Caravan owners, dealers and storage yards have to place trailers of up to 2,500 kg where a car can't turn: in yards, on driveways and on grass. They need a battery-powered tracked caravan mover, steered by radio remote, that couples under the drawbar and uses the drawbar's weight for grip. Two people lift it out of a vehicle. It works outdoors in rain, mud and sun, in short moves with a mean load of about two fifths of the rated load. It must stop and hold the trailer without power or working software. People stand beside it, so its tracks need a guard above and outside.

The drawbar bracket already exists. It takes a flat plate 6 mm thick, 68 mm wide and 126 mm long, locked by a 10 mm pin 54 mm from the turning axis. The battery also exists: 25.2 V, 16 Ah, 405 x 145 x 85 mm, 3.7 kg.

The maker cuts, folds, machines, welds and assembles. Its suppliers cast, forge, stamp, extrude, mould plastics and rubber, cut gears, coat metal and build electronics.

| Need | Target or limit |
|---|---|
| Yearly volume | 1,500 |
| Trailer mass | 2,500 kg, on the level and up 6° on dry concrete |
| Vertical load on the coupling | 300 kg |
| Rated drive power | 576 W in total |
| Speed | at least 8 m/min loaded, at most 15 m/min empty |
| Running time | 1.4 h at the mean load |
| Length; width with handles out | 600 mm; 600 mm |
| Top of the coupling plate | at most 340 mm above ground |
| Mass with battery | at most 45 kg |
| Trailer movement on the coupling | full turn, 5° tilt each way |
| Battery change | drives and coupling left in place |

# The design

**What the slope asks**

With 1.5% rolling resistance, the trailer needs 2,500 x 9.81 x (sin 6° + 0.015) = 2.93 kN. The mover's own 40 kg brings this to 2.98 kN. The 300 kg coupling load is 2.94 kN. Rubber on concrete must therefore give 2.98 / 3.32 = 0.90 of the weight on the tracks. That is high, and only a test can settle it.

At 86% gear efficiency, 576 W against 2.98 kN gives 0.166 m/s, or 10 m/min. Power and pull together fix the speed.

**Where the trailer sits, and which way the mover tips**

The battery stands on its 85 mm side, so the hull is only 140 mm wide at its walls, with 24 mm beside the pack for boards and leads. This puts the deck at 196.5 mm and the swivel's centre at 217.5 mm. The pull acts there, and tries to lift one end of the tracks. Their wheel axes lie 221 mm before and behind the middle.

| Choice | Alternative | Why it loses |
|---|---|---|
| Swivel over the middle | Swivel 100 mm ahead of the middle | With the rear uphill, an end lifts at (2.94 x 121 + 0.39 x 221) / 217.5 = 2.0 kN, and the mover rears beside the user's feet |
| Wheel axes 221 mm from the middle | Wheel axes 196 mm from the middle | An end lifts at (2.94 + 0.39) x 196 / 217.5 = 3.00 kN, either way: no margin |
| Motors inside the drive drums | Motors behind the battery, with chains | 62 mm more hull makes about 599 mm with the caps, against 600 mm: no slack |
| One extruded hull | Welded sheet box | Ribs, post channel and wings become separate pieces, to be trued after welding |

As chosen, an end lifts at (2.94 + 0.39) x 221 / 217.5 = 3.38 kN, whichever end is uphill, against 2.98 kN of pull. Up to a grip of 1 the tracks slip first.

**A drive that fits inside a 106 mm wheel**

The toothed belt's pitch radius is 56.3 mm. Each drum must give 1.49 kN x 0.0563 m = 84 N·m.

| Per track | Needed | Given |
|---|---|---|
| Drum torque | 84 N·m | 85 rated, 170 peak |
| Gearhead torque | 29 rated, 58 peak | 40 rated, 64 in starts |
| Drum speed, loaded | 23 rpm for 8 m/min | 4,200 / 150 = 28 rpm |
| Holding force | 1.3 kN | 1.3 N·m x 150 / 0.0563 m = 3.5 kN |

A 62 mm gear motor of 50:1 sits in a fixed sleeve. A last planetary stage of 63:21 gives 3:1 and turns the drum by its ring gear. Three planets on fixed pins share the load because the sun floats on splines. The drum runs on two 70 x 90 x 10 mm bearings, one on the sleeve and one on the planet carrier, so belt pull doesn't pass through the gearhead. A spring-applied brake sits on the motor's tail.

**Belts and frames**

The belt has 49 rows of lugs, and teeth that engage 14 drum grooves. Horns in the middle of the teeth guide it. An aramid ply carries the pull.

Four rollers a side carry the lower run. Their bearings sit close to the two frame plates, which keeps the bending in the 18 mm axles small. Seven M6 bolts a side pass through the four axles and three tie tubes into the hull's ribs. The idler moves 18 mm back and 5 mm forward on two jack screws. An acetal skid supports the belt's outer edge when a stone lifts it.

The inner plates are flat and 6 mm thick. At 2.5 mm, and with the wheel axes 91 mm beyond the last frame bolts, they might start to yield at 0.9 kN of post load, against 2.94 kN. By the square of their thickness, and with the axes 116 mm beyond those bolts, they bear about 0.9 x (6 / 2.5)² x 91 / 116 = 4.1 kN. On the slope one end takes 3.32 / 2 + 2.93 x 217.5 / 442 = 3.1 kN, where they bear half of 4.1 kN. So they are estimated to yield there, and need frame bolts within 75 mm of the wheel axes, or more thickness.

**The coupling**

The post turns and tilts in a sealed spherical bearing inside a collar. Its head plate, 6 x 68 x 126 mm with a 10.5 mm hole 54 mm from the axis, has the bracket's sizes; the painted plate's fit has to be tried. A conical retainer stops the tilt at 6°. The collar's base slides into the hull's top channel, where six M6 screws clamp it through bushes. At 5 kN a screw and a friction of 0.2, they hold 6 kN against 2.95 kN of pull.

**Pieces and processes at 1,500 a year**

The volume pays for extrusion dies and moulds. Sheet-metal parts are laser-cut and need no stamping dies.

| Pieces | Material | Process and what it asks |
|---|---|---|
| Hull | aluminium 6063-T6 | extruded, drilled, anodised; one section throughout |
| Drums, idler drums | aluminium 6061-T6 | extruded, turned; one profile for both |
| Sleeve, carrier, idler hubs | aluminium 6061-T6 | turned; bearing seats must run true to the pilots and press seats |
| Gears | 16MnCr5; ring 42CrMo4 | hobbed or broached, hardened |
| Inner plates | S355 | laser; flat |
| Outer plates | aluminium 6061-T6 | laser, then milled and tapped |
| Fenders, battery cage | aluminium 5052-H32 | laser, folded; straight land beside bends |
| Post, head, retainer | S355 | turned or laser-cut |
| Collar, post base | S235 | turned, laser-cut, welded; bearing seat finished after welding |
| Tracks | natural rubber, aramid | pressed as an oval round ribbed cores |
| End caps | ASA | injection moulded; one mould, 1° draft |
| Side covers | ASA | vacuum formed; 3° draft |
| Rollers, skids | acetal | turned; sawn profile |
| Handles, feet | stainless 304 | bent rod; metal injection moulded |

Motors, brakes, bearings, battery, switches, display, seals and screws are bought.

**Stopping without a processor**

The stop button's closed contact is the only supply of the contactor coil, both brake coils and the motor drivers' gates. Pressing it turns the drives off and lets the springs apply the brakes. Nothing in the model does so by itself when the processor hangs: the controller needs a hardware watchdog. Downhill, a resistor on each hull wall takes braking power that the battery refuses.

**Leads that miss the belt**

Motor leads leave under the side cover, cross inside the belt in a 16 mm nylon conduit, and enter the hull through a sealing grommet. Their sockets face the open rear end. No cable crosses the swivel.

**Building and opening it**

Each track unit is stacked on a jig: inner plate, drive, rollers, idler, belt, outer plate. It then hangs on two dowels while it is bolted to the hull. Covers, handles and fenders follow, then the post. The wired cage slides in from the rear and the battery from the front.

To change the battery, the user removes the front cap's four screws, unplugs its leads, and removes the clamp's two screws. To change a belt, the motor's leads are unplugged behind the rear cap, the fender, handle, side cover and outer plate come off, and the idler runs back.

**Check against the brief**

| Target | Verdict |
|---|---|
| 2,500 kg on the level | To be tested: 3.0 kN of drive is ample against 0.37 kN of rolling resistance, and the inner plates are estimated to bear 4.1 kN against 2.94 kN |
| 2,500 kg up 6° | Missed by estimate: the climb takes the rated power, at which the drivers' transistors overheat; to be tested: 3.0 kN of drive against 2.98 kN and the belts' own drag, needing 0.90 grip. With the load on one end, the inner plates are estimated to yield |
| 300 kg on the coupling | To be tested on the level: the 6 mm inner plates are estimated to bear 4.1 kN of post load, against 2.94 kN; missed by estimate on the slope |
| Grass | To be worked out and tested: it resists more and grips less than concrete |
| 576 W | Missed by estimate: the two motors give 288 W each, but their drivers' transistors overheat |
| Speed | Met empty at 11.8 m/min; loaded missed by estimate: 9.9 m/min only if the drivers bear the rated power |
| 1.4 h | Missed by estimate: 0.4 x 26 A for the motors, 0.8 A for brakes and contactor and 0.3 A for lights make 11.5 A, and 16 Ah / 11.5 A = 1.39 h, only if the whole charge can be used. The brake coils need a lower holding current |
| Length, width | Met: 587 mm with the idler forward; 530 mm with handles level |
| Coupling height | Met: 307 mm upright, 313 mm at full tilt |
| Mass | Not shown: 40 kg planned; the pieces' estimates add up to 43.3 kg, or 22 kg for each of two people. To be weighed with the stronger plates, guards and cooling below, for which this leaves 1.7 kg |
| Turn and tilt | Met: full turn, 6° |
| Stop and hold | Brakes suffice at 6.9 kN against 2.6 kN, and an end lifts only at 3.38 kN, either way; grip to be tested, and the watchdog to be added |
| Rain, mud, sun | To be tested; the hull is gasketed |
| Radio steering | Open: the hand-held remote isn't in the model, and the force to turn under load has to be worked out |
| Track guard | Missed at the ends: most of the upper run is covered above and outside, but the tracks' round ends and lower run stay open |
| Battery change | Met: six screws and the front cap's plugs |
| 1,500 a year | Not shown: tool costs and assembly hours have to be worked out, and a metal injection moulder found |

Other weak spots remain. The drivers' power transistors and some other board components are estimated to run over their temperature limits. Some through-hole pins lack thermal spokes and will be hard to solder. A raised handle lies only about 16 mm from the fender, which is tight for gloves. The stronger plates of point 1, the guards of point 3 and the changed drivers of point 5 aren't in the model that follows, and its release waits for what is open above and all five points:

1. Strengthen the inner plates towards the wheels, then load-test them, also with nearly all the load on one end, as on the slope.
2. As a softer rubber may grip better than 1, test whether hard starts and stops still lift an end.
3. Carry the fenders over and outside the tracks' round ends, and down beside the lower run as far as the ground allows. Work out how such a guard lets the front cap off for the battery, how low it may hang on grass and in mud, and how it fits into the 13 mm of length that are left.
4. Test the grip on the slope. If the tracks slip, the trailer runs away, and they need a softer rubber, which wears faster.
5. Fit driver transistors with lower losses, cool the other hot parts, and work out the temperatures again.

design.py (build123d, millimetres) builds the pieces and their assembly, and ends with product, the parts list, where each made piece names the folder of its shop programs. Its other words: bodies: what moves as one, the first standing still; joins: how the copies of a body hold; joints: a tree, each at 0 in the pose drawn; stops: copies that meet at the end of a range; couples: gears, screws, belts and cables; rolls: how it runs on the floor; cables: drawn only; order: each copy with the way it comes from, and how far; show: about six seconds of the product at work; along: threaded on before the wire is fixed; carries: the load of its use; yearly: how many are made in a year; spec: the ratings, loads, sizes and flows of such a product; drives: what moves each axis; tools: tool points with their payload. Part 1 of 4:

FILE: design.py
"""Tracked remote caravan mover, 2500 kg. x to its right, y forward, z up; the origin is on the floor under its middle."""

import math
from functools import cache

from build123d import *


SIDES = (1, -1)  # right, left
ENDS = (1, -1)  # front, rear
CLEAR = {3: 3.4, 4: 4.5, 5: 5.5, 6: 6.6, 8: 9}  # clearance holes, ISO 273 medium
PITCH = {3: 0.5, 4: 0.7, 5: 0.8, 6: 1, 8: 1.25}
SINK = 2.24  # a countersink's diameter over its screw's, ISO 10642
LEAD_IN = 0.5

# Track: an endless belt of 75 Shore A. It is moulded in the oval in which it runs, not as a hoop
WHEEL_Y, WHEEL_R, BELT_T, LUG_H = 221, 53, 9.5, 7.5
AXLE_Z = WHEEL_R + BELT_T + LUG_H
BELT_X, BELT_W = 88, 150
ROWS, WHEEL_TEETH = 49, 14
ROW_PITCH = 4 * WHEEL_Y / (ROWS - WHEEL_TEETH)
CORD_R = ROW_PITCH * WHEEL_TEETH / (2 * math.pi)
CORD_T, CORD_EDGE = 0.8, 2  # the ply that carries the pull, and the rubber that covers its edges
WINDING_RIB, WINDING_SPANS = (2.4, 1.2), ((-0.5, 55), (122, 134))  # grooves left by the mould's ribs, which hold the ply on the pitch line: foot and top, and from and to across the belt
LUG_FOOT, LUG_TOP, LUG_END, LUG_BEVEL, LUG_R = 16, 9, 1.5, 14, 1.5
LUGS_A = ((0, 50), (63, 101), (112, 149))  # from and to, across the belt
LUGS_B = ((0, 38), (50, 87), (101, 149))  # every third row; the 49th is one more of the first kind
TOOTH_W, TOOTH_H, TOOTH_FOOT, TOOTH_TOP = 86, 4.5, 13, 9.7  # drive teeth inside the belt: seven in mesh bear 0.3 MPa of shear at rated torque
HORN_W, HORN_H, HORN_FOOT, HORN_TOP = 16, 10, 19, 13  # guide horn across each tooth

# Hull: one extrusion
HULL_Y, HULL_WALL, LOW_WALL = 226, 3.5, 9.5  # half its length; its wall, which is thicker behind the low ribs
HULL_X, HULL_Z, DECK_Z, RAIL_Z = 70, 33, 196.5, 207.5
RAIL_IN, RAIL_OUT, RAIL_R, LIP_T, SLOT_X = 55, 76, 8, 4, 66
WING_X, WING_Z, WING_T, WING_EDGE = 140, 159, 5.5, 9
WING_ROOT = ((76, 172, 20), (108, 160.5, 90))  # corners and radii of the hollow sweep
WING_UNDER = ((106, 155, 90), (70, 168, 4))
BOSS_Z, RAIL_THREAD, CAP_THREAD = 180, 11, 14  # the boss under each rail keeps its threads blind; depths of the rails' and the caps' threads
FRAME_X = 80.5  # the ribs' faces, which carry the track frames
LOW_RIB, HIGH_RIB = (20, 48), (92, 118)  # from and to in z; they back the inner plate under every tube
GUIDE_X, GUIDE_T, GUIDE_H = 46.7, 3.5, 7  # ribs that guide the battery cage, with room for the extrusion's scatter
SKID_X, SKID_W, SKID_H, TOP_SKID_H = 30, 4, 5.5, 4.5  # skids under and over the battery
RAIL_SCREW_X, RAIL_SCREW_PITCH, RAIL_SCREWS, BASE_SCREWS = 60.5, 40, 5, 3
RAIL_BUSH, RAIL_BUSH_PLAY, RAIL_HEAD_GAP = (6.2, 9), 0.2, 0.5  # each screw presses on a bush that passes freely through the lip, and its head stays clear of the lip
DOWEL, DOWEL_DEPTH, DOWEL_PRESS, DOWEL_Y, DOWEL_Z = (6, 14), 9, 0.02, 125, 105  # two in each high rib locate the track frame and carry it while it is bolted on
WING_SCREW_X, WING_SCREW_PITCH, WING_SCREWS = 125, 88, 6
WING_LEG_X, WING_LEG_T = 4.8, 2.6  # two legs beside the screws carry the fender
GROMMET_Y, GROMMET_Z, GROMMET_D = -126, 68, 20  # for a motor's leads
LIGHT_HOLE_Y, LIGHT_HOLE_Z, LIGHT_HOLE_D = -212, 140, 10  # for a light strip's leads
VENT_Y = 40  # a membrane vent over a third such hole lets the buzzer be heard and the sealed hull breathe
LIGHT_HOLES = ((1, LIGHT_HOLE_Y), (-1, LIGHT_HOLE_Y), (1, VENT_Y))  # side, y
RESISTOR, RESISTOR_AT, RESISTOR_SCREWS = (132, 40, 7.25), (136, 140), 120  # a braking resistor on each side wall: its size, y and z, screw pitch
FLOOR_Z = HULL_Z + HULL_WALL
FLOOR_SCREW_X, FLOOR_SCREW_Y = 13, -209

# End cap: y from its sealing face outward, x and z as on the tug
GASKET_GAP, GASKET_T, WING_GAP = 2.7, 4, 1  # closed-cell EPDM foam, whose 1.3 of squeeze is more than the cap bows or warps
CAP_Y = HULL_Y + GASKET_GAP
CAP_WALL, CAP_DRAFT, CAP_LIP, CAP_DEPTH = 2.7, 1, 6, 44
CAP_LIP_X, CAP_LIP_Z = 117, 161  # the lip laps over the hull inside and above these
CAP_OUTLINE = ((70.7, 34, 4), (70.7, 119.5, 2), (103, 129, 90), (140.5, 133, 0), (140.5, 158.5, 0), (104, 168, 90), (79.5, 178, 16), (79.5, 212.5, 12))
CAP_PROFILE = ((100, 42.5), (117, 39.5), (136, 34.8), (155, 27.9), (187, 14.8), (212, 3), (280, -30))  # z, y in the middle
CAP_SWEEP = (0, 0, 0, 0, 0, 0.3, 2.5, 8, 18, 29, 37, 42, 46, 49, 51.5, 53.5)  # how far the profile drops, every 10 in x
NOSE_X, FLANGE_T = 56.5, 3.3
CHIN, NOSE_FOOT = (39.7, 115), (16, 41)  # y, z
WELL_X, WELL_FLOOR_X, WELL_Z, WELL_Y = 36, 29, 101, 17  # the recess for stop button or socket
PANEL_HOLE, PANEL_HOLE_Z, SOCKET_SCREW_X = 22.3, 63, 16.5
TOP_SCREW, LOW_SCREW = (69.5, 194.5), (65.5, 45)  # x, z
TOP_SEAT_Y, POCKET_D = FLANGE_T, 10.5
LIMITER, LIMITER_PRESS = (5.3, 7, GASKET_GAP + TOP_SEAT_Y), 0.1  # each screw tightens on a metal sleeve, which sets the gasket's gap
PLATE_TILT, PLATE_TOP = 27, (1, 206.5)  # the switch plate's lean, and y, z of its top edge
PLATE_W, PLATE_SIDE, PLATE_L, PLATE_T, PLATE_R = 78, 54.5, 64.5, 1.5, 2.5
PLATE_SCREWS = ((34, 18.5), (16, 59))  # across, and down from the top edge
NOTCH_Z, NOTCH_FLARE = 209.7, 4
OPENING_W, OPENING = 58, (17, 51)  # behind plate and window; from and to, down from the top edge
START_AT, START_HOLE = 29, 16.2
SEAL_X, SEAL_Z, SEAL_RIB_T, GASKET_W = 68, 194, 1.5, 5  # the middle of the sealing rib
PLATE_GASKET_T, PLATE_GASKET_GAP = 1, 0.8
PANEL_SEAL_T, PANEL_SEAL_GAP = 0.5, 0.4  # the flat seals under the flanges of both buttons and the socket
TRACK_GAP = 3  # the wings' undersides are cut back to clear the lugs
WING_RIBS, DECK_RIBS, RIB_T = (89, 99, 109), (12, 36), 1.3

# Fender: the corners of its outer face (x, z), and half its length at each
FENDER_T, FENDER_R = 1.5, 1.5
FENDER_IN, FENDER_Z, FENDER_X, TAB_X = 118, 147, 244.5, 217.3
FENDER = ((FENDER_IN, FENDER_Z, HULL_Y), (239, FENDER_Z, 211), (FENDER_X, 127, 190), (FENDER_X, 94, 130), (TAB_X, 52.5, 84), (TAB_X, 37.5, 84))
TAB_IN, TAB_R, TAB_SCREW = 54, 5, (68.5, 44)  # the screw's y, z
ARCH_Z, ARCH_R = 85, 10  # the cut-out round the handle
LIGHT_X, LIGHT_W, LIGHT_Y = WING_SCREW_X + WING_LEG_X + WING_LEG_T / 2, 8, 219

# Track frames
INNER_T, INNER_H = 6, 96
INNER_X = FRAME_X + INNER_T
OUTER_X, OUTER_T = 203.5, 10
TRACK_MID = (INNER_X + OUTER_X) / 2
FRAME_W = OUTER_X - INNER_X
PILOT_D, PILOT_L, TAKE_UP = 12, 5, (-18, 5)  # wheel axles in the plates, and the idler's travel
CONDUIT_D, CONDUIT_BORE, CONDUIT_L = 16, 14, 128  # it guards the motor's leads inside the belt
OUTER_R, OUTER_WINDOWS = 49, ((-86, 70, 44, 26), (86, 70, 44, 26), (141, 74, 18, 56))  # y, z, length and height of each window
ROLLER_R, ROLLER_PITCH, ROLLERS = 24, 70, 4
ROLLER_Z = AXLE_Z - WHEEL_R + ROLLER_R
ROLLER_YS = [(k - (ROLLERS - 1) / 2) * ROLLER_PITCH for k in range(ROLLERS)]
TIE_YS, TIE_Z = (-100, 0, 100), 101
TUBES = [(y, ROLLER_Z) for y in ROLLER_YS] + [(y, TIE_Z) for y in TIE_YS]
# The skid carries the belt's outer edge, beside the wheels, when a stone or soft ground lifts it; it lies under the side cover
SKID_Y, SKID_REACH, SKID_GAP, SKID_TOP, SKID_RAMP = 215, 19, 1, (33.5, 27.5), 45  # half its length, reach beyond the outer plate, gap to the belt, z at root and tip, angle of its ends
SKID_SCREW_Z, SKID_THREAD = 26, 11.5  # its screws come from inside, between the rollers

# Side cover: z from the outer plate's face outward
COVER_X, COVER_T, COVER_H, COVER_R, COVER_EDGE, COVER_DRAFT = OUTER_X + OUTER_T, 2.3, 25, 50, 4, 3
COVER_STEP = 10  # height under the two shelves
RECESS_TOP, RECESS_STEP = (142, 42), (132, 36.5)  # half length and half height, at the rim and at the shelves
RECESS_EDGE, RECESS_FLOOR = 110, (92, 33.5)
COVER_SCREW = (123, 30.5)  # from the cover's middle; flat wafer heads, because the formed sheet is too thin to countersink
COVER_NOTCH = 8  # width of the cut that takes the lower wall away over the skid

# Handle
HANDLE_D, HANDLE_SPAN, HANDLE_REACH, HANDLE_BEND, HANDLE_TAIL = 8, 77, 32, 12, 4
HANDLE_PIVOT, HANDLE_RAISED = 13, 16  # the pin's height over the foot's base; degrees above level
FOOT_L, FOOT_W, FOOT_T, FOOT_SCREWS, FOOT_BOSS_D, FOOT_H, FOOT_PIN, PIN_PLAY = 42, 21, 4, 29, 18, 18, 3, 0.1
WAVE_WASHER = (3.2, 7, 0.5)  # DIN 137, drawn flat, on both sides of each leg: its friction holds the handle where it is put
FOOT_SLOT, FOOT_FLOOR, FOOT_BACK = HANDLE_D + 1.4, 7, 6  # the slot's width, floor and closed end
FOOT_CORE, FOOT_DRAFT = (13, 4), 1  # the hollow under the boss keeps the walls even

# Swivel post
POST_Y = 0
BASE_L, BASE_W, BASE_T, BASE_HOLE = 100, 130, 6, 6.4
COLLAR_D, COLLAR_H, COLLAR_BORE, COLLAR_EDGE, COLLAR_SCREW, COLLAR_SCREW_L, COLLAR_SCREW_Z = 70, 50, 55, 1.5, 8, 10, 40
COLLAR_Z = DECK_Z + BASE_T
SWIVEL_BORE, SWIVEL_D, SWIVEL_B, SWIVEL_C, SWIVEL_BALL = 25, 47, 28, 18, 40.7  # GEH 25 ES-2RS, ISO 12240-1
SWIVEL_SEAT, SWIVEL_TILT = 6, 6  # the seat's height in the collar; degrees each way
SWIVEL_Z = COLLAR_Z + SWIVEL_SEAT + SWIVEL_C / 2
POST_D, NECK_D, NECK_TOP, HEAD_Z, HEAD_T = 45, 30, 259, 301, 6
HEAD_W, HEAD_NOSE, HEAD_HEEL, NOSE_W, HEAD_WAIST, WAIST_R, HEAD_R = 68, 61, 43, 21, 16, 70, 7
EAR_Y, EAR_R, EAR_HOLE, NOSE_HOLE_Y, NOSE_HOLE = 54, 11, 10.5, 53, 6
COLLAR_WELD, WELD_RIPPLES, HEAD_WELD = 6, 54, 5  # legs of the two fillet welds; the head's is dressed hollow
BASE_SPIGOT, BASE_SPIGOT_L, COLLAR_ROOM = 50, 3, 41
RETAINER_H, RETAINER_CONE, RETAINER_ROOM, RETAINER_PLAY = COLLAR_H - SWIVEL_SEAT - SWIVEL_C, (10, 25), 42.6, 0.1
RETAINER_LIP, RETAINER_LIP_H, RETAINER_GROOVE = (42, 50), 3, (50.6, 8.2)  # bore and outside; the groove's floor, on which the screws' tips bear, and its width
CENTRING_RING = (29, 7)  # an O-ring between the neck and the retainer's room stands the unloaded post upright and keeps the rain out
STUB_END = 4.5  # the post's end under its bearing

# Wheels: the drive drums and the idlers are one extruded profile
DRUM_L, IDLER_L, DRUM_BORE, DRUM_SEAT, DRUM_SEAT_L = FRAME_W - 2, FRAME_W - 7, 77, 90, 22.5
DRUM_RELIEF = (84, 1)  # in each shoulder, so that it touches neither the planets nor the bearing's seal and inner ring
GROOVE_DEPTH, GROOVE_TOP, GROOVE_FOOT = 5, 15, 11.4
GUIDE_PLAY = 1  # round the belt's teeth and horns
DRUM_X = TRACK_MID - DRUM_L / 2  # the drum's inner end
THIN, BOND_PLAY = (70, 90, 10), 0.03  # bearing 61814-2RS: bore, outside, width. Its outer ring slides into the drum with retaining compound, which holds when the drum is warm
IDLER_BEARING, ROLLER_BEARING = (20, 42, 12), (15, 32, 9)  # 6004-2RS, 6002-2RS
HUB_W, HUB_LIP, HUB_PRESS = 15, 37, 0.07
SHAFT_PRESS, SEAT_PRESS, PLASTIC_PRESS = 0.01, 0.02, 0.2  # interference: inner rings (k5), outer rings in metal and in acetal
AXLE_BAR, AXLE_SPACER = 22, (8.4, 20, 8)  # the hollow idler axle, and the spacer under its bolt's head
TUBE_D, TUBE_BORE, TUBE_SPIGOT, TUBE_SEAT, TUBE_PLAY, FRAME_BOLT = 18, 8, (12, 2.3), 2, 0.2, 6  # roller axles and tie tubes, their ends in the inner and the outer plate, and the M6 bolts through them
BOLT_SEAT = (11, 6)  # counterbore for their heads
ROLLER_BORE, ROLLER_RELIEF, ROLLER_RECESS = 20, 27, 1.5
ROLLER_SLIP, ROLLER_FLOAT = 0.02, 0.35  # the inner rings slide on the axle, so far each way, as the acetal grows
CLIPS = {15: (14.3, 1, 2.2, 3.6), 20: (19, 1.2, 2.6, 4), 25: (23.9, 1.2, 3, 4.4)}  # DIN 471: groove, thickness, width of the ring and of its lugs
CLIP_GROOVE, SMALL_CLIP_GROOVE = 1.3, 1.1
BLOCK, BLOCK_BACK, BLOCK_SCREWS = (12, 36, 10), 35, 24  # tension block: sizes, distance behind the axle, screw pitch
AXLE_NUT, JACK_OFFSET, INNER_JACK_L, JACK_L = (20, 43, 8), 10, 40, 45  # the idler's nut slides between the hull's ribs; its jack screw lies beside the bolt

# Drive: gear motor and brake in a fixed sleeve, then one planetary stage whose ring turns the drum
MODULE, SUN_TEETH, PLANET_TEETH, PRESSURE_ANGLE, BACKLASH = 1.25, 21, 21, 20, 0.1
RING_TEETH, RING_ADDENDUM = SUN_TEETH + 2 * PLANET_TEETH, 0.7
GEAR_W, GEAR_SHIM, PLANET_PLAY = 12, 0.5, 0.2
PLANET_R, PLANET_ANGLES = MODULE * (SUN_TEETH + PLANET_TEETH) / 2, (0, 120, 240)
PIN_D, PIN_L, NEEDLE_D, NEEDLE_W, NEEDLE_PRESS = 8, 30, 12, 10, 0.015  # HK 0810 in an N6 bore, on a hardened h6 pin
PIN_PRESS, PIN_SLIP, PIN_SEAT, PIN_VENT = 0.03, 0.02, 6.5, 5  # tight in the sleeve and free in the carrier; depth of its stop, and the hole under it
SPLINES, SPLINE_BORE, SPLINE_D, SPLINE_W, SPLINE_PLAY = 6, 11, 14, 3, 0.1  # ISO 14, 6 x 11 x 14
RING_SEAT, RING_PRESS, RING_PILOT = 88.6, 0.06, 4  # the ring's ground pilot centres it in the drum; the straight knurl behind cuts its own splines there
CARRIER_T, SHOULDER_D, TIE_R, TIE_ANGLES = 11, 75, 28, (60, 180, 300)
CARRIER_PILLAR = (5, 8, GEAR_W + 2 * GEAR_SHIM, 7, 9)  # thread, across flats, high, length of its stud and of its tapped hole
GEAR_X = INNER_X + CARRIER_T + GEAR_SHIM
SLEEVE_X = GEAR_X + GEAR_W + GEAR_SHIM
SLEEVE_L, SLEEVE_WALL, SLEEVE_BORE, SLEEVE_SPIGOT = OUTER_X - SLEEVE_X, 8, 62.2, (68, 3)  # heat paste fills the gap round the motor
FLANGE_D, FLANGE_PCD, SIX = 88, 78, range(30, 360, 60)
MOTOR_D, GEARHEAD_L, MOTOR_L, MOTOR_PILOT, MOTOR_PCD, GEARHEAD_RATIO = 62, 50, 42, 32, 52, 50
MOTOR_X = SLEEVE_X + SLEEVE_WALL
BRAKE_X = MOTOR_X + GEARHEAD_L + MOTOR_L
BRAKE_D, BRAKE_L, BRAKE_PCD, BRAKE_BORE, BRAKE_FLAT = 56, 15, 50, 8, 3.3
BRAKE_DISC, BRAKE_SEAL, BRAKE_GROOVE = 38, (41, 1.5), (2.1, 1.15)  # the closed body seals on the motor's end with an O-ring; its groove's width and depth

# Battery cage and electrics
BATTERY = (85, 405, 145)
BATTERY_Y, BATTERY_Z, BATTERY_PAD = -194, FLOOR_Z + SKID_H, 2  # its rear face, its underside, the gap at its front
CAGE_T, CAGE_R, CAGE_H, CLAMP_T = 2, 2, 155, 3
CAGE_X, CAGE_Z, CAGE_L = BATTERY[0] / 2 + 1, FLOOR_Z + CAGE_H / 2, BATTERY[1] + BATTERY_PAD
CAGE_Y = BATTERY_Y + CAGE_L / 2
EAR_X, EAR_Z, EAR_H, EAR_SCREW_X = 61, 90, 24, 55  # the ears pass over the motors' leads and under the resistors
CAGE_WINDOW_AT, CAGE_WINDOW = (145, 75), (70, 50)  # from the cage's middle, z; length, height
BULKHEAD_X, BULKHEAD_Z, BULKHEAD_FOOT = 45, (46, 184), (22, 24)  # the foot's half width and length
PLUG_Z, PLUG_BODY, PLUG_SCREWS, PLUG_REACH = 166, (26, 12), 42, 10
PLUG_FLOAT, PLUG_LEAD_IN, PLUG_SPACER = 1.5, 2, (4.3, 6, 3.2)  # the plug floats round two spacers, and its tapered nose finds the pack's funnel
GRIP_Z, GRIP, GRIP_LIP = 125, (64, 22, 20), (4, 10)  # the pack's finger pocket, away from the plug's height; its lip's thickness, and the hook's depth
FUSE_AT, FUSE_SCREWS, RELAY_AT, RELAY_SCREWS = (22, 112), 50, (-20, 112), 42
FUSE_CASE, RELAY_CASE, UNIT_STRAP = (28, 40, 18), (29, 31, 26), 3
DRIVER, CONTROLLER, BOARD_T, BOARD_R, BOARD_MARGIN = (150, 66), (100, 64), 1.6, 3, 4
DRIVER_AT, CONTROLLER_AT, STANDOFF_L = (-111, 145), (60, 100), 6  # y and z of their middles
BRIDGE_X, THERMAL_PAD = -42, (24, 48)  # the power switches' place on a driver, and the pad under them
CLINCH = {4: (5.4, 7.9), 5: (6.4, 8.7)}  # hole, body
STANDOFF_D = 4.2
# Sockets at the boards' edges, from each board's middle, x forward. Those for leads that come through the hull's wall face its open rear end; all others are plugged on the bench
DRIVER_SOCKETS = {**{name: (-DRIVER[0] / 2, v) for name, v in (("light", -19.5), ("brake", -10), ("motor", 2), ("hall", 17.5))},
                  **{name: (DRIVER[0] / 2, v) for name, v in (("supply", 15), ("resistor", -2), ("link", -17))}}
CONTROLLER_SOCKETS = {**{name: (u, CONTROLLER[1] / 2) for name, u in (("supply", -35), ("right link", -20), ("left link", -5), ("display", 9))},
                      "stop": (-34, -CONTROLLER[1] / 2), "coil": (-22, -CONTROLLER[1] / 2), "start": (CONTROLLER[0] / 2, 12), "aerial": (6, -22)}


def rounded(corners):
    """A flat face through corners (u, v) or (u, v, radius)."""
    with BuildSketch() as shape:
        Polygon(*[c[:2] for c in corners], align=None)
        for u, v, radius in (c for c in corners if len(c) > 2 and c[2]):
            fillet(shape.vertices().sort_by_distance((u, v))[0], radius)
    return shape.face()


def both_sides(half):
    """The corners of a right half, and after them their mirror images, anticlockwise."""
    return [*half, *[(-c[0], *c[1:]) for c in reversed(half)]]


def turned(profile):
    """A solid of revolution about z through corners (radius, z)."""
    with BuildPart() as part:
        with BuildSketch(Plane.XZ):
            Polygon(*profile, align=None)
        revolve(axis=Axis.Z)
    return part.part


def ring(bore, outside, low, high, edge=0):
    """A plain ring from low to high, its four edges broken by edge."""
    with BuildPart() as part:
        with BuildSketch(Plane.XZ) as section:
            with Locations(((bore + outside) / 4, (low + high) / 2)):
                Rectangle((outside - bore) / 2, high - low)
            if edge:
                chamfer([v for v in section.vertices() if abs(v.X) > 0], edge)
        revolve(axis=Axis.Z)
    return part.part


def bar(d, low, high):
    """A plain round bar on the z axis."""
    return Solid.make_cylinder(d / 2, high - low, Plane.XY.offset(low))


def tap_drill_depth(d, depth):
    """How deep the drill's full diameter goes for a blind thread."""
    return depth + 3 * PITCH[d]


def tapped(d, depth):
    """A blind tapped hole, down from z = 0, with the drilled room under its thread."""
    core, drilled = (d - PITCH[d]) / 2, tap_drill_depth(d, depth)
    return turned([(0, 0), (0, -drilled - 0.36 * core), (core, -drilled), (core, -depth), (d / 2, -depth), (d / 2, 0)])


def blind(d, depth):
    """A drilled and reamed blind hole, down from z = 0."""
    return turned([(0, 0), (0, -depth - 0.3 * d), (d / 2, -depth), (d / 2, 0)])


def lead_in(d, size=LEAD_IN):
    """The countersink at the mouth of a hole that goes down from z = 0."""
    return turned([(0, 0), (0, -size), (d / 2, -size), (d / 2 + size, 0)])


def polar(radius, degrees):
    return radius * math.cos(math.radians(degrees)), radius * math.sin(math.radians(degrees))


def row(count, pitch, middle=0):
    return [middle + (k - (count - 1) / 2) * pitch for k in range(count)]


UP = (Align.CENTER, Align.CENTER, Align.MIN)
DOWN = (Align.CENTER, Align.CENTER, Align.MAX)


# ---------------------------------------------------------------- hull


def hull_section():
    """The die's opening, in x and z."""
    inner, ceiling, soffit = HULL_X - HULL_WALL, DECK_Z - HULL_WALL, WING_Z - WING_T
    legs = [(WING_SCREW_X + s * WING_LEG_X + dx * WING_LEG_T / 2, z, 0.5) for s in (-1, 1) for dx, z in ((-1, soffit), (-1, FENDER_Z), (1, FENDER_Z), (1, soffit))]
    outside = [
        (HULL_X + 2, HULL_Z, 1), (HULL_X + 2, LOW_RIB[0], 1), (FRAME_X, LOW_RIB[0], 1), (FRAME_X, LOW_RIB[1], 1), (HULL_X, LOW_RIB[1], 2),
        (HULL_X, HIGH_RIB[0], 2), (FRAME_X, HIGH_RIB[0], 1), (FRAME_X, HIGH_RIB[1], 1), (HULL_X, HIGH_RIB[1], 2), *reversed(WING_UNDER),
        (WING_SCREW_X - 10, soffit), *legs, (WING_X, soffit, 0.5), (WING_X, WING_Z, 0.5),
        (WING_X - WING_EDGE + 0.6, WING_Z), (WING_X - WING_EDGE, WING_Z - 0.5), (WING_X - WING_EDGE - 0.6, WING_Z), (WING_SCREW_X - 6, WING_Z), *reversed(WING_ROOT),
        (RAIL_OUT, RAIL_Z, RAIL_R), (RAIL_IN, RAIL_Z, 1), (RAIL_IN, RAIL_Z - LIP_T, 0.5), (SLOT_X, RAIL_Z - LIP_T, 0.4), (SLOT_X, DECK_Z, 0.4)]
    guide = [(GUIDE_X, 0, 0.4), (GUIDE_X, GUIDE_H, 1), (GUIDE_X + GUIDE_T, GUIDE_H, 1), (GUIDE_X + GUIDE_T, 0, 1)]
    skid, top_skid = [[(SKID_X - SKID_W / 2, 0, 1), (SKID_X - SKID_W / 2, h, 1), (SKID_X + SKID_W / 2, h, 1), (SKID_X + SKID_W / 2, 0, 1)] for h in (SKID_H, TOP_SKID_H)]
    room = [
        *[(x, FLOOR_Z + h, r) for x, h, r in skid + guide], (HULL_X - LOW_WALL, FLOOR_Z, 0.5), (HULL_X - LOW_WALL, LOW_RIB[1] + 2, 2), (inner, LOW_RIB[1] + 2, 2),
        (inner, BOSS_Z, 1), (RAIL_IN, BOSS_Z, 1), (RAIL_IN, ceiling, 1), *[(x, ceiling - h, r) for x, h, r in reversed(top_skid + guide)]]
    return rounded(both_sides(outside)) - rounded(both_sides(room))


RAIL_SCREW_AT = [(s * RAIL_SCREW_X, y) for s in SIDES for y in row(RAIL_SCREWS, RAIL_SCREW_PITCH, POST_Y)]
WING_SCREW_YS = row(WING_SCREWS, WING_SCREW_PITCH)
CAP_SCREW_AT = [(s * x, z) for x, z in (TOP_SCREW, LOW_SCREW) for s in SIDES]
DOWEL_AT = [(e * DOWEL_Y, DOWEL_Z) for e in ENDS]
RESISTOR_SCREW_AT = [(y, RESISTOR_AT[1]) for y in row(2, RESISTOR_SCREWS, RESISTOR_AT[0])]


@cache
def make_hull():
    section = hull_section()
    top = [(bar(RAIL_BUSH[1] + RAIL_BUSH_PLAY, -LIP_T - 0.6, 1), [Pos(x, y, RAIL_Z) for x, y in RAIL_SCREW_AT]),
           (tapped(6, RAIL_THREAD), [Pos(x, y, DECK_Z) for x, y in RAIL_SCREW_AT]),  # M6 for the post's base
           (bar(CLEAR[5], -WING_T - 1, 1), [Pos(s * WING_SCREW_X, y, WING_Z) for s in SIDES for y in WING_SCREW_YS])]
    hidden = [(bar(FRAME_BOLT, HULL_X - LOW_WALL - 1 - FRAME_X, 0) + lead_in(FRAME_BOLT), [across(s, FRAME_X, y, z) for s in SIDES for y, z in TUBES]),  # threads for the frame bolts
              (blind(DOWEL[0] - DOWEL_PRESS, DOWEL_DEPTH + 1), [across(s, FRAME_X, y, z) for s in SIDES for y, z in DOWEL_AT]),
              (bar(CLEAR[5], -HULL_WALL - 1, 1), [across(s, HULL_X, y, z) for s in SIDES for y, z in RESISTOR_SCREW_AT]),
              (bar(GROMMET_D, -HULL_WALL - 1, 1), [across(s, HULL_X, GROMMET_Y, GROMMET_Z) for s in SIDES]),
              (bar(LIGHT_HOLE_D, -HULL_WALL - 1, 1), [across(s, HULL_X, y, LIGHT_HOLE_Z) for s, y in LIGHT_HOLES]),
              (bar(CLEAR[5], -1, HULL_WALL + 1), [Pos(s * FLOOR_SCREW_X, FLOOR_SCREW_Y, HULL_Z) for s in SIDES]),
              (tapped(5, CAP_THREAD), [Plane((x, end * HULL_Y, z), z_dir=(0, end, 0)).location for end in ENDS for x, z in CAP_SCREW_AT])]
    with BuildPart() as hull:
        extrude(Plane.XZ * section, amount=HULL_Y, both=True)
        add([place * hole for hole, places in top + hidden for place in places], mode=Mode.SUBTRACT)
    return hull.part


def across(side, x, y, z, turn=0):
    """A place on the right (1) or left (-1) side, its z pointing away from the hull and its y up."""
    return Plane((side * x, y, z), x_dir=(0, side, 0), z_dir=(side, 0, 0)).location * Rot(0, 0, turn)


def facing(end, x, y, z):
    """A place whose z points forward (1) or back (-1), with its y up."""
    return Plane((x, y, z), x_dir=(-end, 0, 0), z_dir=(0, end, 0)).location


# ---------------------------------------------------------------- end cap

PLATE_PLANE = Plane((0, *PLATE_TOP), x_dir=(-1, 0, 0), z_dir=(0, *polar(1, PLATE_TILT)))  # the plate's outer face; its y runs up the slope
PLATE_SCREW_AT = [(s * x, -down) for x, down in PLATE_SCREWS for s in SIDES]


def cap_plane(y):
    """A plane across the cap, in which a sketch's x and y are the tug's -x and z."""
    return Plane((0, y, 0), x_dir=(-1, 0, 0), z_dir=(0, 1, 0))


def cap_peg(x, z, d, start, stop, draft=CAP_DRAFT):
    """A round peg along the pull, d across at start and slimmer towards stop."""
    slim = abs(stop - start) * math.tan(math.radians(draft))
    return Solid.make_cone(d / 2, d / 2 - slim, abs(stop - start), Plane((x, start, z), z_dir=(0, stop - start, 0)))


def cap_block(x0, x1, z0, z1, start, stop, spread, radius):
    """A block along the pull with round corners, which grows by spread (in x, in z) from start to stop."""
    with BuildPart() as block:
        for y, (dx, dz) in ((start, (0, 0)), (stop, spread)):
            with BuildSketch(cap_plane(y)):
                with Locations((-(x0 + x1) / 2, (z0 + z1) / 2)):
                    RectangleRounded(x1 - x0 + 2 * dx, z1 - z0 + 2 * dz, radius)
        loft(ruled=True)
    return block.part


@cache
def cap_visor():
    """All that lies behind the cap's curved face: one profile, which drops away towards each wing."""
    sections = []
    for k in range(1 - len(CAP_SWEEP), len(CAP_SWEEP)):
        face = [Vector(10 * k, y, z - CAP_SWEEP[abs(k)]) for z, y in CAP_PROFILE]
        back = [face[-1], Vector(10 * k, -50, face[-1].Z), Vector(10 * k, -50, -CAP_SWEEP[abs(k)]), Vector(10 * k, face[0].Y + 12, -CAP_SWEEP[abs(k)])]
        sections.append(Wire([Edge.make_spline([back[-1], *face]), *[Edge.make_line(a, b) for a, b in zip(back, back[1:])]]))
    return Solid.make_loft(sections)


def plate_outline(grow=0, top=0):
    """The switch plate's and the window's outline, down from the top edge."""
    half = PLATE_W / 2 + grow
    with BuildSketch() as shape:
        with BuildLine():
            Polyline((half, -PLATE_SIDE - grow), (half, top), (-half, top), (-half, -PLATE_SIDE - grow))
            ThreePointArc((-half, -PLATE_SIDE - grow), (0, -PLATE_L - grow), (half, -PLATE_SIDE - grow))
        make_face()
        fillet(shape.vertices(), PLATE_R + grow)
    return shape.face()


@cache
def cap_form(inset=0):
    """The cap as a solid; with an inset of one wall, the room inside it."""
    slope, back = math.tan(math.radians(CAP_DRAFT)), -CAP_LIP - bool(inset)
    outline = rounded(both_sides(CAP_OUTLINE))
    rim, crown = [cap_plane(y) * offset(outline, -inset - (y + CAP_LIP + 2) * slope, kind=Kind.INTERSECTION).face() for y in (back, CAP_DEPTH)]
    seats = [PLATE_PLANE.offset(-PLATE_T - inset) * plate_outline(0.3 + inset + flare, 20) for flare in (0, NOTCH_FLARE * 3)]
    chin, foot, heel = Vector(CHIN), Vector(NOSE_FOOT), Vector(FLANGE_T, CAP_OUTLINE[0][1])
    raked = [tuple(p + Vector(-0.8, 0.8) * inset)[:2] for p in (heel + (heel - foot) * 0.05, foot, chin + (chin - foot) * 0.3)]
    with BuildPart() as form:
        loft([rim, crown], ruled=True)
        add(Pos(0, -1.12 * inset, 0) * cap_visor(), mode=Mode.INTERSECT)
        with BuildSketch(Plane.YZ):  # the nose rakes back under the chin
            Polygon((raked[0][0] - 2 * inset, 0), (80, 0), (80, raked[2][1]), *reversed(raked), align=None)
        extrude(amount=WING_X, both=True, mode=Mode.SUBTRACT)
        for side in SIDES:  # flanges beside the nose
            x0, x1 = sorted((side * (NOSE_X - inset), side * WING_X))
            add(cap_block(x0, x1, 0, CHIN[1] + inset, -10 if inset else FLANGE_T, CAP_DEPTH + 2, (1, 1), 4 + inset), mode=Mode.SUBTRACT)
        add(cap_block(-WELL_FLOOR_X - inset, WELL_FLOOR_X + inset, 0, WELL_Z - 3 + inset, WELL_Y - inset, CHIN[0] - inset, (WELL_X - WELL_FLOOR_X, 3), 3 + inset), mode=Mode.SUBTRACT)
        loft([seats[0], Pos(0, 15, 0) * seats[1]], ruled=True, mode=Mode.SUBTRACT)  # seat for plate or window
        add(cap_block(-PLATE_W / 2 - 3 - inset, PLATE_W / 2 + 3 + inset, NOTCH_Z - inset, NOTCH_Z + 20, -10, 10, (0.4, 0.4), 1 + inset), mode=Mode.SUBTRACT)
        for side in SIDES:
            add(cap_peg(side * TOP_SCREW[0], TOP_SCREW[1], POCKET_D + 1.4 * inset + 1, 30, -1 if inset else TOP_SEAT_Y), mode=Mode.SUBTRACT)
    return form.part


def cap_rib(x0, x1, z0, z1, start):
    """A rib that stands along the pull, from its tip at start into the cap's face."""
    return cap_block(x0, x1, z0, z1, start, CAP_DEPTH, (0.5, 0.5), 0.3)


@cache
def cap_hollows():
    """What the mould's core takes out of the cap: the room between its ribs, the hull's end, the holes, and the arches over the tracks."""
    half = SEAL_RIB_T / 2
    ribs = [cap_rib(-SEAL_X, SEAL_X, SEAL_Z - half, SEAL_Z + half, -0.5)]
    for side in SIDES:
        ribs += [cap_rib(side * SEAL_X - half, side * SEAL_X + half, CHIN[1] + 1, SEAL_Z - 3, -0.5)]
        ribs += [cap_rib(side * x - RIB_T / 2, side * x + RIB_T / 2, WING_Z, RAIL_Z, 0.2) for x in WING_RIBS]
        ribs += [cap_rib(side * x - RIB_T / 2, side * x + RIB_T / 2, DECK_Z + 1, RAIL_Z + 1, 0.5 - CAP_LIP) for x in DECK_RIBS]
    with BuildPart() as room:
        add(cap_form(CAP_WALL))
        add(ribs, mode=Mode.SUBTRACT)
    lap = [(WING_X + 5, 0), (WING_X + 5, CAP_LIP_Z + 9), (CAP_LIP_X + 0.5, CAP_LIP_Z + 9), (CAP_LIP_X, CAP_LIP_Z), (WING_ROOT[1][0], CAP_LIP_Z + 0.5), (RAIL_OUT + 0.4, WING_ROOT[0][1] + 1, WING_ROOT[0][2]),
           (RAIL_OUT + 0.4, RAIL_Z + 0.4, RAIL_R), (RAIL_IN - 0.5, RAIL_Z + 0.4), (RAIL_IN - 0.5, DECK_Z + 0.5)]
    hull_end = Solid.extrude(cap_plane(0) * rounded(both_sides(lap)), (0, -CAP_LIP - 1, 0))
    for side in SIDES:  # beside the gasket, the wings reach nearer to the hull
        hull_end -= Solid.extrude(cap_plane(WING_GAP - GASKET_GAP) * rounded([(side * x, z) for x, z in ((RAIL_OUT + 3, 0), (2 * WING_X, 0), (2 * WING_X, RAIL_Z), (RAIL_OUT + 3, RAIL_Z))]), (0, GASKET_GAP, 0))
    pane = PLATE_PLANE * rounded(both_sides([(OPENING_W / 2, -OPENING[1], 2), (OPENING_W / 2, -OPENING[0], 2)]))
    holes = [cap_block(-OPENING_W / 2, OPENING_W / 2, pane.bounding_box().min.Z, pane.bounding_box().max.Z, CAP_DEPTH, 2, (0.7, 0.7), 2),
             cap_peg(0, PANEL_HOLE_Z, PANEL_HOLE + 0.2, WELL_Y - 6, WELL_Y + 1)]
    holes += [cap_peg(s * SOCKET_SCREW_X, PANEL_HOLE_Z, CLEAR[3] + 0.2, WELL_Y - 6, WELL_Y + 1) for s in SIDES]
    holes += [facing(1, x, 0, z) * bar(LIMITER[1] - LIMITER_PRESS, -2, TOP_SEAT_Y + 1) for x, z in CAP_SCREW_AT]
    arches = [across(s, FRAME_X, WHEEL_Y + TAKE_UP[1] - CAP_Y, AXLE_Z) * bar(2 * (AXLE_Z + TRACK_GAP), 0, WING_X) for s in SIDES]
    return [room.part, hull_end, *holes, *arches]


@cache
def moulded_cap():
    """The cap as it leaves the mould."""
    with BuildPart() as cap:
        add(cap_form())
        for hollow in cap_hollows():
            add(hollow, mode=Mode.SUBTRACT)
    return cap.part


@cache
def make_end_cap():
    with BuildPart() as cap:
        add(moulded_cap())
        add([PLATE_PLANE * Pos(at) * bar(CLEAR[4], -PLATE_T - CAP_WALL - 0.5, 0) for at in PLATE_SCREW_AT], mode=Mode.SUBTRACT)
    return cap.part


def switch_plate_outline():
    outline = plate_outline()
    with BuildSketch() as plate:
        add(outline)
        with Locations(*PLATE_SCREW_AT):
            Circle(CLEAR[4] / 2, mode=Mode.SUBTRACT)
        with Locations((0, -START_AT)):
            Circle(START_HOLE / 2, mode=Mode.SUBTRACT)
    return plate.face()


def slab(face, thickness):
    """A flat piece of that outline, from z = 0 up."""
    with BuildPart() as piece:
        extrude(face, amount=thickness, dir=(0, 0, 1))
    return piece.part


@cache
def make_switch_plate():
    return slab(switch_plate_outline(), PLATE_T)


def plate_gasket_outline():
    """It seals the switch plate round the cap's opening."""
    outline = plate_outline()
    with BuildSketch() as gasket:
        add(outline)
        with Locations(*PLATE_SCREW_AT):
            Circle(2, mode=Mode.SUBTRACT)  # snug on the screws
        with Locations((0, -sum(OPENING) / 2)):
            RectangleRounded(OPENING_W - 2, OPENING[1] - OPENING[0], 3, mode=Mode.SUBTRACT)
    return gasket.face()


@cache
def make_plate_gasket():
    return slab(plate_gasket_outline(), PLATE_GASKET_T)


@cache
def make_display_window():
    return slab(plate_outline(), PLATE_T)


def gasket_outline():
    """A frame on the hull's end wall, with an ear at each screw."""
    low, high = HULL_Z + GASKET_W / 2, SEAL_Z
    with BuildSketch() as gasket:
        with Locations((0, (low + high) / 2)):
            RectangleRounded(2 * SEAL_X + GASKET_W, high - low + GASKET_W, 2)
            RectangleRounded(2 * SEAL_X - GASKET_W, high - low - GASKET_W, 1.5, mode=Mode.SUBTRACT)
        with Locations(*CAP_SCREW_AT):
            Circle(LIMITER[1] / 2 + 3)
            Circle(LIMITER[1] / 2, mode=Mode.SUBTRACT)
    return gasket.face()


@cache
def make_end_gasket():
    return slab(gasket_outline(), GASKET_T)


# ---------------------------------------------------------------- track


def belt_place(k):
    """Row k on the belt's inner face: x runs along the belt and y points outward."""
    quarter, run = math.pi * CORD_R / 2, 2 * WHEEL_Y
    lap, s = divmod(k * ROW_PITCH + quarter, 2 * quarter + run)
    angle = math.degrees(min(s, 2 * quarter) / CORD_R) - 90
    return Rot(0, 0, 180 * lap) * Pos(WHEEL_Y - max(s - 2 * quarter, 0), 0, 0) * Rot(0, 0, angle - 90) * Pos(0, WHEEL_R, 0)


def belt_block(foot, top, base, crest, span, ends, radius=0):
    """A lug or tooth: foot long at the height base, top long at crest, its two ends drawn in by ends."""
    low, high = span
    section = rounded(both_sides([(foot / 2, base), (top / 2, crest, radius)]))
    side = rounded([(base, low), (crest, low + ends[0]), (crest, high - ends[1]), (base, high)])
    with BuildPart() as block:
        extrude(Plane.XY.offset(low) * section, amount=high - low, dir=(0, 0, 1))
        extrude(Plane.YZ * side, amount=foot, both=True, mode=Mode.INTERSECT)
    return block.part


@cache
def belt_tread():
    """The belt's outside as a solid; z runs from its inner edge outward."""
    rows = [[belt_block(LUG_FOOT + 0.6, LUG_TOP, BELT_T - 0.7, BELT_T + LUG_H, (max(a, 0.5), b), (LUG_END, LUG_BEVEL if k == 2 else LUG_END), LUG_R) for k, (a, b) in enumerate(lugs)] for lugs in (LUGS_A, LUGS_A, LUGS_B)]
    with BuildPart() as tread:
        with BuildSketch():
            SlotCenterToCenter(2 * WHEEL_Y, 2 * (WHEEL_R + BELT_T))
        extrude(amount=BELT_W)
        add([belt_place(k) * lug for k in range(ROWS) for lug in rows[k % 3]])
    return tread.part


@cache
def belt_room():
    """The room inside the belt, between its teeth; the ply is drawn over two ribs in each gap, and stands on the long one's end."""
    mid = TRACK_MID - BELT_X
    tooth = belt_block(TOOTH_FOOT, TOOTH_TOP, 0.2, -TOOTH_H, (mid - TOOTH_W / 2, mid + TOOTH_W / 2), (1, 1))
    horn = belt_block(HORN_FOOT, HORN_TOP, 0.2, -HORN_H, (mid - HORN_W / 2, mid + HORN_W / 2), (1, 1))
    tooth += horn
    ribs = [belt_block(*WINDING_RIB, -0.4, CORD_R - WHEEL_R, span, (lead, 4)) for span, lead in zip(WINDING_SPANS, (0, 4))]
    with BuildPart() as room:
        with BuildSketch(Plane.XY.offset(-1)):
            SlotCenterToCenter(2 * WHEEL_Y, 2 * WHEEL_R)
        extrude(amount=BELT_W + 2)
        add([belt_place(k) * tooth for k in range(ROWS)], mode=Mode.SUBTRACT)
        add([belt_place(k + 0.5) * rib for k in range(ROWS) for rib in ribs])
    return room.part


@cache
def make_cord_ply():
    """An endless band of cords on the pitch line."""
    with BuildPart() as ply:
        with BuildSketch(Plane.XY.offset(CORD_EDGE)):
            SlotCenterToCenter(2 * WHEEL_Y, 2 * CORD_R + CORD_T)
            SlotCenterToCenter(2 * WHEEL_Y, 2 * CORD_R - CORD_T, mode=Mode.SUBTRACT)
        extrude(amount=BELT_W - 2 * CORD_EDGE)
    return ply.part


@cache
def make_track():
    with BuildPart() as track:
        add(belt_tread())
        add(belt_room(), mode=Mode.SUBTRACT)
        add(make_cord_ply(), mode=Mode.SUBTRACT)
    return track.part


# ---------------------------------------------------------------- fender and side cover


def folded(corners, thickness, radius):
    """The section of a sheet whose left face runs through corners, with its bends."""
    way = [(Vector(b) - Vector(a)).normalized() for a, b in zip(corners, corners[1:])]
    right = [Vector(w.Y, -w.X) for w in way]
    near, far = [corners[0]], [tuple(Vector(corners[0]) + right[0] * thickness)[:2]]
    for corner, a, b, turn in zip(corners[1:], right, right[1:], (a.cross(b).Z for a, b in zip(way, way[1:]))):
        near.append((*corner, radius + thickness * (turn < 0)))
        far.append((*tuple(Vector(corner) + (a + b) * (thickness / (1 + a.dot(b))))[:2], radius + thickness * (turn > 0)))
    return rounded([*far, tuple(Vector(corners[-1]) + right[-1] * thickness)[:2], corners[-1], *reversed(near)])

@cache
def make_fender():
    """On the tug's right side, in its coordinates; its ends are cut square to each panel."""
    section = folded([c[:2] for c in FENDER], FENDER_T, FENDER_R)
    ways = [Vector(b[0] - a[0], 0, b[1] - a[1]) for a, b in zip(FENDER, FENDER[1:])]
    lands = [0, *[(FENDER_R + FENDER_T + 1.2) * math.tan(math.radians(a.get_angle(b)) / 2) for a, b in zip(ways, ways[1:])], 0]  # straight beside each bend
    panels = [Plane((x, 0, z), x_dir=way, z_dir=way.cross(Vector(0, 1, 0))).offset(1) for (x, z, _), way in zip(FENDER, ways)]
    arch = (FENDER[3][1] - ARCH_Z) / -ways[3].normalized().Z
    with BuildPart() as fender:
        extrude(Plane.XZ * section, amount=HULL_Y, both=True)
        for k, (panel, way) in enumerate(zip(panels, ways)):
            near, far, begin = FENDER[k][2], FENDER[k + 1][2], lands[k] or WING_X - FENDER_IN
            for end in ENDS:
                edge = [(-1, near), (begin, near), (way.length - lands[k + 1], far), (way.length + 1, far), (way.length + 1, HULL_Y + 1), (-1, HULL_Y + 1)]
                extrude(panel * rounded([(u, end * v) for u, v in edge]), amount=FENDER_T + 2.2, dir=-panel.z_dir, mode=Mode.SUBTRACT)
        for panel, begin, radius in ((panels[3], arch, ARCH_R), (panels[4], -2, 0)):
            extrude(panel * rounded([(begin, TAB_IN, radius), (begin, -TAB_IN, radius), (60, -TAB_IN), (60, TAB_IN)]), amount=FENDER_T + 2.2, dir=-panel.z_dir, mode=Mode.SUBTRACT)
        fillet(fender.edges().filter_by(Axis.X).group_by(Axis.Z)[0], TAB_R)
        with Locations(*[(WING_SCREW_X, y, FENDER_Z) for y in WING_SCREW_YS]):
            Hole(CLINCH[5][0] / 2, FENDER_T)
        with Locations(*[across(1, TAB_X, end * TAB_SCREW[0], TAB_SCREW[1]) for end in ENDS]):
            Hole(CLEAR[6] / 2, FENDER_T)  # wide for M5, because it lies four bends away
    return fender.part


@cache
def cover_form(inset=0):
    """The side cover as a solid; with an inset of its thickness, the tool that it is formed over."""
    def level(half_l, half_h, z):
        return Plane.XY.offset(z - inset) * rounded(both_sides([(half_l + 0.5 * inset, f * (half_h + 0.7 * inset), 3 + inset) for f in (-1, 1)]))

    low = -6 * bool(inset)
    grow = -low * math.tan(math.radians(COVER_DRAFT))
    pocket = [level(*RECESS_STEP, COVER_STEP + COVER_T), level(*[t + (t - s) * 0.2 for t, s in zip(RECESS_TOP, RECESS_STEP)], COVER_H + 0.2 * (COVER_H - COVER_STEP - COVER_T))]
    well = [level(*RECESS_FLOOR, COVER_T), level(RECESS_EDGE + 1.5, RECESS_STEP[1] - 0.2, COVER_STEP + COVER_T + 1)]
    with BuildPart() as form:
        with BuildSketch(Plane.XY.offset(low)):
            SlotCenterToCenter(2 * WHEEL_Y, 2 * (COVER_R - inset + grow))
        extrude(amount=COVER_H - inset - low, taper=COVER_DRAFT)
        fillet(form.faces().sort_by(Axis.Z)[-1].edges(), COVER_EDGE - inset)
        loft(pocket, ruled=True, mode=Mode.SUBTRACT)
        loft(well, ruled=True, mode=Mode.SUBTRACT)
        fillet(form.faces().sort_by(Axis.Z)[-1].inner_wires()[0].edges(), COVER_T + 0.5 - inset)
    return form.part


FOOT_SCREW_YS = [e * HANDLE_SPAN / 2 + f * FOOT_SCREWS / 2 for e in ENDS for f in ENDS]
COVER_SCREW_AT = [(e * COVER_SCREW[0], f * COVER_SCREW[1]) for e in ENDS for f in ENDS]
TAB_SCREW_AT = [(e * TAB_SCREW[0], TAB_SCREW[1] - AXLE_Z) for e in ENDS]
COVER_HOLES = ((CLEAR[4], COVER_STEP + COVER_T, COVER_SCREW_AT), (CLEAR[4], COVER_T, [(y, 0) for y in FOOT_SCREW_YS]), (CLEAR[6], COVER_T, TAB_SCREW_AT))
NOTCH_AT, NOTCH_DEPTH = (SKID_Y + 1, 1 - COVER_R), SKID_REACH + 1  # the middle of its round ends


@cache
def make_side_cover():
    with BuildPart() as cover:
        add(cover_form())
        add(cover_form(COVER_T), mode=Mode.SUBTRACT)
        with BuildSketch():
            with Locations((0, NOTCH_AT[1])):
                SlotCenterToCenter(2 * NOTCH_AT[0], COVER_NOTCH)
        extrude(amount=NOTCH_DEPTH, mode=Mode.SUBTRACT)
        for d, z, places in COVER_HOLES:
            with Locations(*[(u, v, z) for u, v in places]):
                Hole(d / 2, COVER_T + 0.5)
    return cover.part


@cache
def make_handle():
    """The pin's axis is x; the loop points along +z."""
    half = HANDLE_SPAN / 2
    with BuildPart() as handle:
        with BuildLine(Plane.XZ) as path:
            FilletPolyline((-half, -HANDLE_TAIL), (-half, HANDLE_REACH), (half, HANDLE_REACH), (half, -HANDLE_TAIL), radius=HANDLE_BEND)
        with BuildSketch(Plane.XY.offset(-HANDLE_TAIL)):
            with Locations((-half, 0)):
                Circle(HANDLE_D / 2)
        sweep(path=path.line)
        Cylinder((FOOT_PIN + PIN_PLAY) / 2, 2 * HANDLE_SPAN, rotation=(0, 90, 0), mode=Mode.SUBTRACT)
    return handle.part


def foot_blank():
    """The handle's foot as it is moulded: an oval plate and a slotted boss, open towards -y."""
    rest = HANDLE_PIVOT - HANDLE_D / 2  # the hanging loop lies on this step
    with BuildPart() as foot:
        with BuildSketch():
            SlotOverall(FOOT_L, FOOT_W)
        extrude(amount=FOOT_T, taper=FOOT_DRAFT)
        with BuildSketch():
            Circle(FOOT_BOSS_D / 2)
        extrude(amount=FOOT_H, taper=FOOT_DRAFT)
        fillet(foot.faces().sort_by(Axis.Z)[-1].edges(), 1)
        with BuildSketch(Plane.YZ):
            Polygon((-FOOT_W, rest), (-FOOT_BACK, rest), (-FOOT_BACK, FOOT_FLOOR), (FOOT_BACK, FOOT_FLOOR), (FOOT_BACK, FOOT_H), (-FOOT_W, FOOT_H), align=None)
        extrude(amount=FOOT_SLOT / 2, both=True, mode=Mode.SUBTRACT)
        with BuildSketch():
            Circle(FOOT_CORE[0] / 2)
        extrude(amount=FOOT_CORE[1], taper=10 * FOOT_DRAFT, mode=Mode.SUBTRACT)
    return foot.part


@cache
def make_handle_foot():
    with BuildPart() as foot:
        add(foot_blank())
        with Locations(*[(s * FOOT_SCREWS / 2, 0, FOOT_T) for s in SIDES]):
            CounterSinkHole(CLEAR[4] / 2, SINK * 4 / 2, counter_sink_angle=90)
        with Locations((0, 0, HANDLE_PIVOT)):
            Cylinder(FOOT_PIN / 2, FOOT_BOSS_D + 2, rotation=(0, 90, 0), mode=Mode.SUBTRACT)
    return foot.part


# ---------------------------------------------------------------- swivel post


def head_outline():
    """The coupling plate that slides into the drawbar bracket's slot; its nose points along -y."""
    half = HEAD_W / 2
    plate = rounded(both_sides([(NOSE_W / 2, -HEAD_NOSE, HEAD_R), (half, -HEAD_WAIST, WAIST_R), (half, HEAD_HEEL, HEAD_R), (EAR_R, HEAD_HEEL, HEAD_R), (EAR_R, EAR_Y)]))
    with BuildSketch() as head:
        add(plate)
        with Locations((0, EAR_Y)):
            Circle(EAR_R)
        with Locations((0, EAR_Y)):
            Circle(EAR_HOLE / 2, mode=Mode.SUBTRACT)  # for the bracket's 10 mm locking pin
        with Locations((0, -NOSE_HOLE_Y)):
            Circle(NOSE_HOLE / 2, mode=Mode.SUBTRACT)
    return head.face()


@cache
def make_head_plate():
    return slab(head_outline(), HEAD_T)


BASE_SCREW_AT = [(s * RAIL_SCREW_X, y) for s in SIDES for y in row(BASE_SCREWS, RAIL_SCREW_PITCH)]


def base_outline():
    with BuildSketch() as base:
        RectangleRounded(BASE_W, BASE_L, 2)
        Circle(BASE_SPIGOT / 2 + 0.2, mode=Mode.SUBTRACT)
    return base.face()


@cache
def make_post_base():
    """It slides under the hull's lips. Three of the five screws on each side clamp it to the deck through their bushes: 30 kN, or 6 kN of friction."""
    outline = base_outline()
    with BuildPart() as base:
        extrude(outline, amount=BASE_T, dir=(0, 0, 1))
        with Locations(*[(x, y, BASE_T) for x, y in BASE_SCREW_AT]):
            Hole(BASE_HOLE / 2)
    return base.part


@cache
def make_collar_weld():
    """The rippled bead round the collar's foot, one pool after another."""
    sunk = COLLAR_WELD / 2
    with BuildPart() as bead:
        with PolarLocations(COLLAR_D / 2 - sunk, WELD_RIPPLES):
            with Locations(Pos(0, 0, -sunk) * Rot(0, 0, 180)):
                Sphere(math.hypot(COLLAR_WELD + sunk, sunk))
        split(bisect_by=Plane.XY)
        Cylinder(COLLAR_D / 2, COLLAR_H, mode=Mode.SUBTRACT)
    return bead.part


@cache
def make_head_weld():
    """The hollow blend between the post and the head's underside at z = 0."""
    with BuildPart() as bead:
        with BuildSketch(Plane.XZ):
            with Locations((POST_D / 2, 0)):
                Rectangle(HEAD_WELD, HEAD_WELD, align=(Align.MIN, Align.MAX))
            with Locations((POST_D / 2 + HEAD_WELD + 0.3, -HEAD_WELD - 0.3)):
                Circle(HEAD_WELD, mode=Mode.SUBTRACT)
        revolve(axis=Axis.Z)
    return bead.part


COLLAR_ANGLES = (0, 90, 180, 270)


def radial(radius, degrees, z):
    """A place on a cylinder about z, with its own z pointing outward."""
    return Rot(0, 0, degrees) * Pos(radius, 0, z) * Rot(0, 90, 0)


def collar_profile(stock=0):
    """Radius and height; stock is what the bearing's seat keeps until the collar is welded."""
    seat, top = (SWIVEL_D - SEAT_PRESS) / 2, SWIVEL_SEAT + SWIVEL_C
    return [(COLLAR_ROOM / 2, -BASE_SPIGOT_L), (BASE_SPIGOT / 2, -BASE_SPIGOT_L), (BASE_SPIGOT / 2, 0), (COLLAR_D / 2, 0), (COLLAR_D / 2, COLLAR_H - COLLAR_EDGE), (COLLAR_D / 2 - COLLAR_EDGE, COLLAR_H),
            (COLLAR_BORE / 2 + LEAD_IN, COLLAR_H), (COLLAR_BORE / 2, COLLAR_H - LEAD_IN), (COLLAR_BORE / 2, top), (seat + LEAD_IN, top), (seat - stock, top - LEAD_IN - stock), (seat - stock, SWIVEL_SEAT), (COLLAR_ROOM / 2, SWIVEL_SEAT)]


@cache
def make_collar():
    with BuildPart() as collar:
        add(turned(collar_profile()))
        with Locations(*[radial(COLLAR_D / 2, a, COLLAR_SCREW_Z) for a in COLLAR_ANGLES]):
            Hole(COLLAR_SCREW / 2, (COLLAR_D - COLLAR_BORE) / 2 + 1)  # M8
    return collar.part


RETAINER_GROOVE_ZS = row(2, RETAINER_GROOVE[1], COLLAR_SCREW_Z - SWIVEL_SEAT - SWIVEL_C)


def retainer_profile():
    """Radius and height; at full tilt the neck lies along the cone."""
    tilt, outer, floor, (bore, lip) = math.radians(SWIVEL_TILT), (COLLAR_BORE - RETAINER_PLAY) / 2, RETAINER_GROOVE[0] / 2, [d / 2 for d in RETAINER_LIP]
    cone = [(round(NECK_D / 2 / math.cos(tilt) + (SWIVEL_C / 2 + z) * math.tan(tilt) + 0.03, 2), z) for z in reversed(RETAINER_CONE)]
    (low, high), room, shoulder = RETAINER_GROOVE_ZS, RETAINER_ROOM / 2, RETAINER_H - RETAINER_LIP_H
    return [(room + LEAD_IN, 0), (outer - LEAD_IN, 0), (outer, LEAD_IN), (outer, low), (floor, low), (floor, high), (outer, high), (outer, shoulder), (lip, shoulder), (lip, RETAINER_H), (bore, RETAINER_H),
            *cone, (room, RETAINER_CONE[0]), (room, LEAD_IN)]


@cache
def make_retainer():
    return turned(retainer_profile())


@cache
def make_post():
    """Its origin is the centre of the swivel."""
    stub, groove, half, shoulder = (SWIVEL_BORE + SHAFT_PRESS) / 2, CLIPS[SWIVEL_BORE][0] / 2, SWIVEL_B / 2, NECK_TOP - SWIVEL_Z
    return turned([(0, -half - STUB_END), (stub - LEAD_IN, -half - STUB_END), (stub, LEAD_IN - half - STUB_END), (stub, -half - CLIP_GROOVE), (groove, -half - CLIP_GROOVE), (groove, -half), (stub, -half),
                   (stub, half), (NECK_D / 2 - LEAD_IN, half), (NECK_D / 2, half + LEAD_IN), (NECK_D / 2, shoulder - 1), (NECK_D / 2 + 1, shoulder), (POST_D / 2 - 1, shoulder), (POST_D / 2, shoulder + 1), (POST_D / 2, HEAD_Z - SWIVEL_Z), (0, HEAD_Z - SWIVEL_Z)])


# ---------------------------------------------------------------- track frames: x along the track, y up from the wheels' axes, z outward


def on_plate(side, places):
    """The tug's (y, z) as a frame plate of that side has them."""
    return [(side * y, z - AXLE_Z) for y, z in places]


BLOCK_SCREW_AT = [(WHEEL_Y - BLOCK_BACK, AXLE_Z + f * BLOCK_SCREWS / 2) for f in ENDS]
SLOT_AT, SLOT_L = (WHEEL_Y + sum(TAKE_UP) / 2, AXLE_Z), TAKE_UP[1] - TAKE_UP[0]
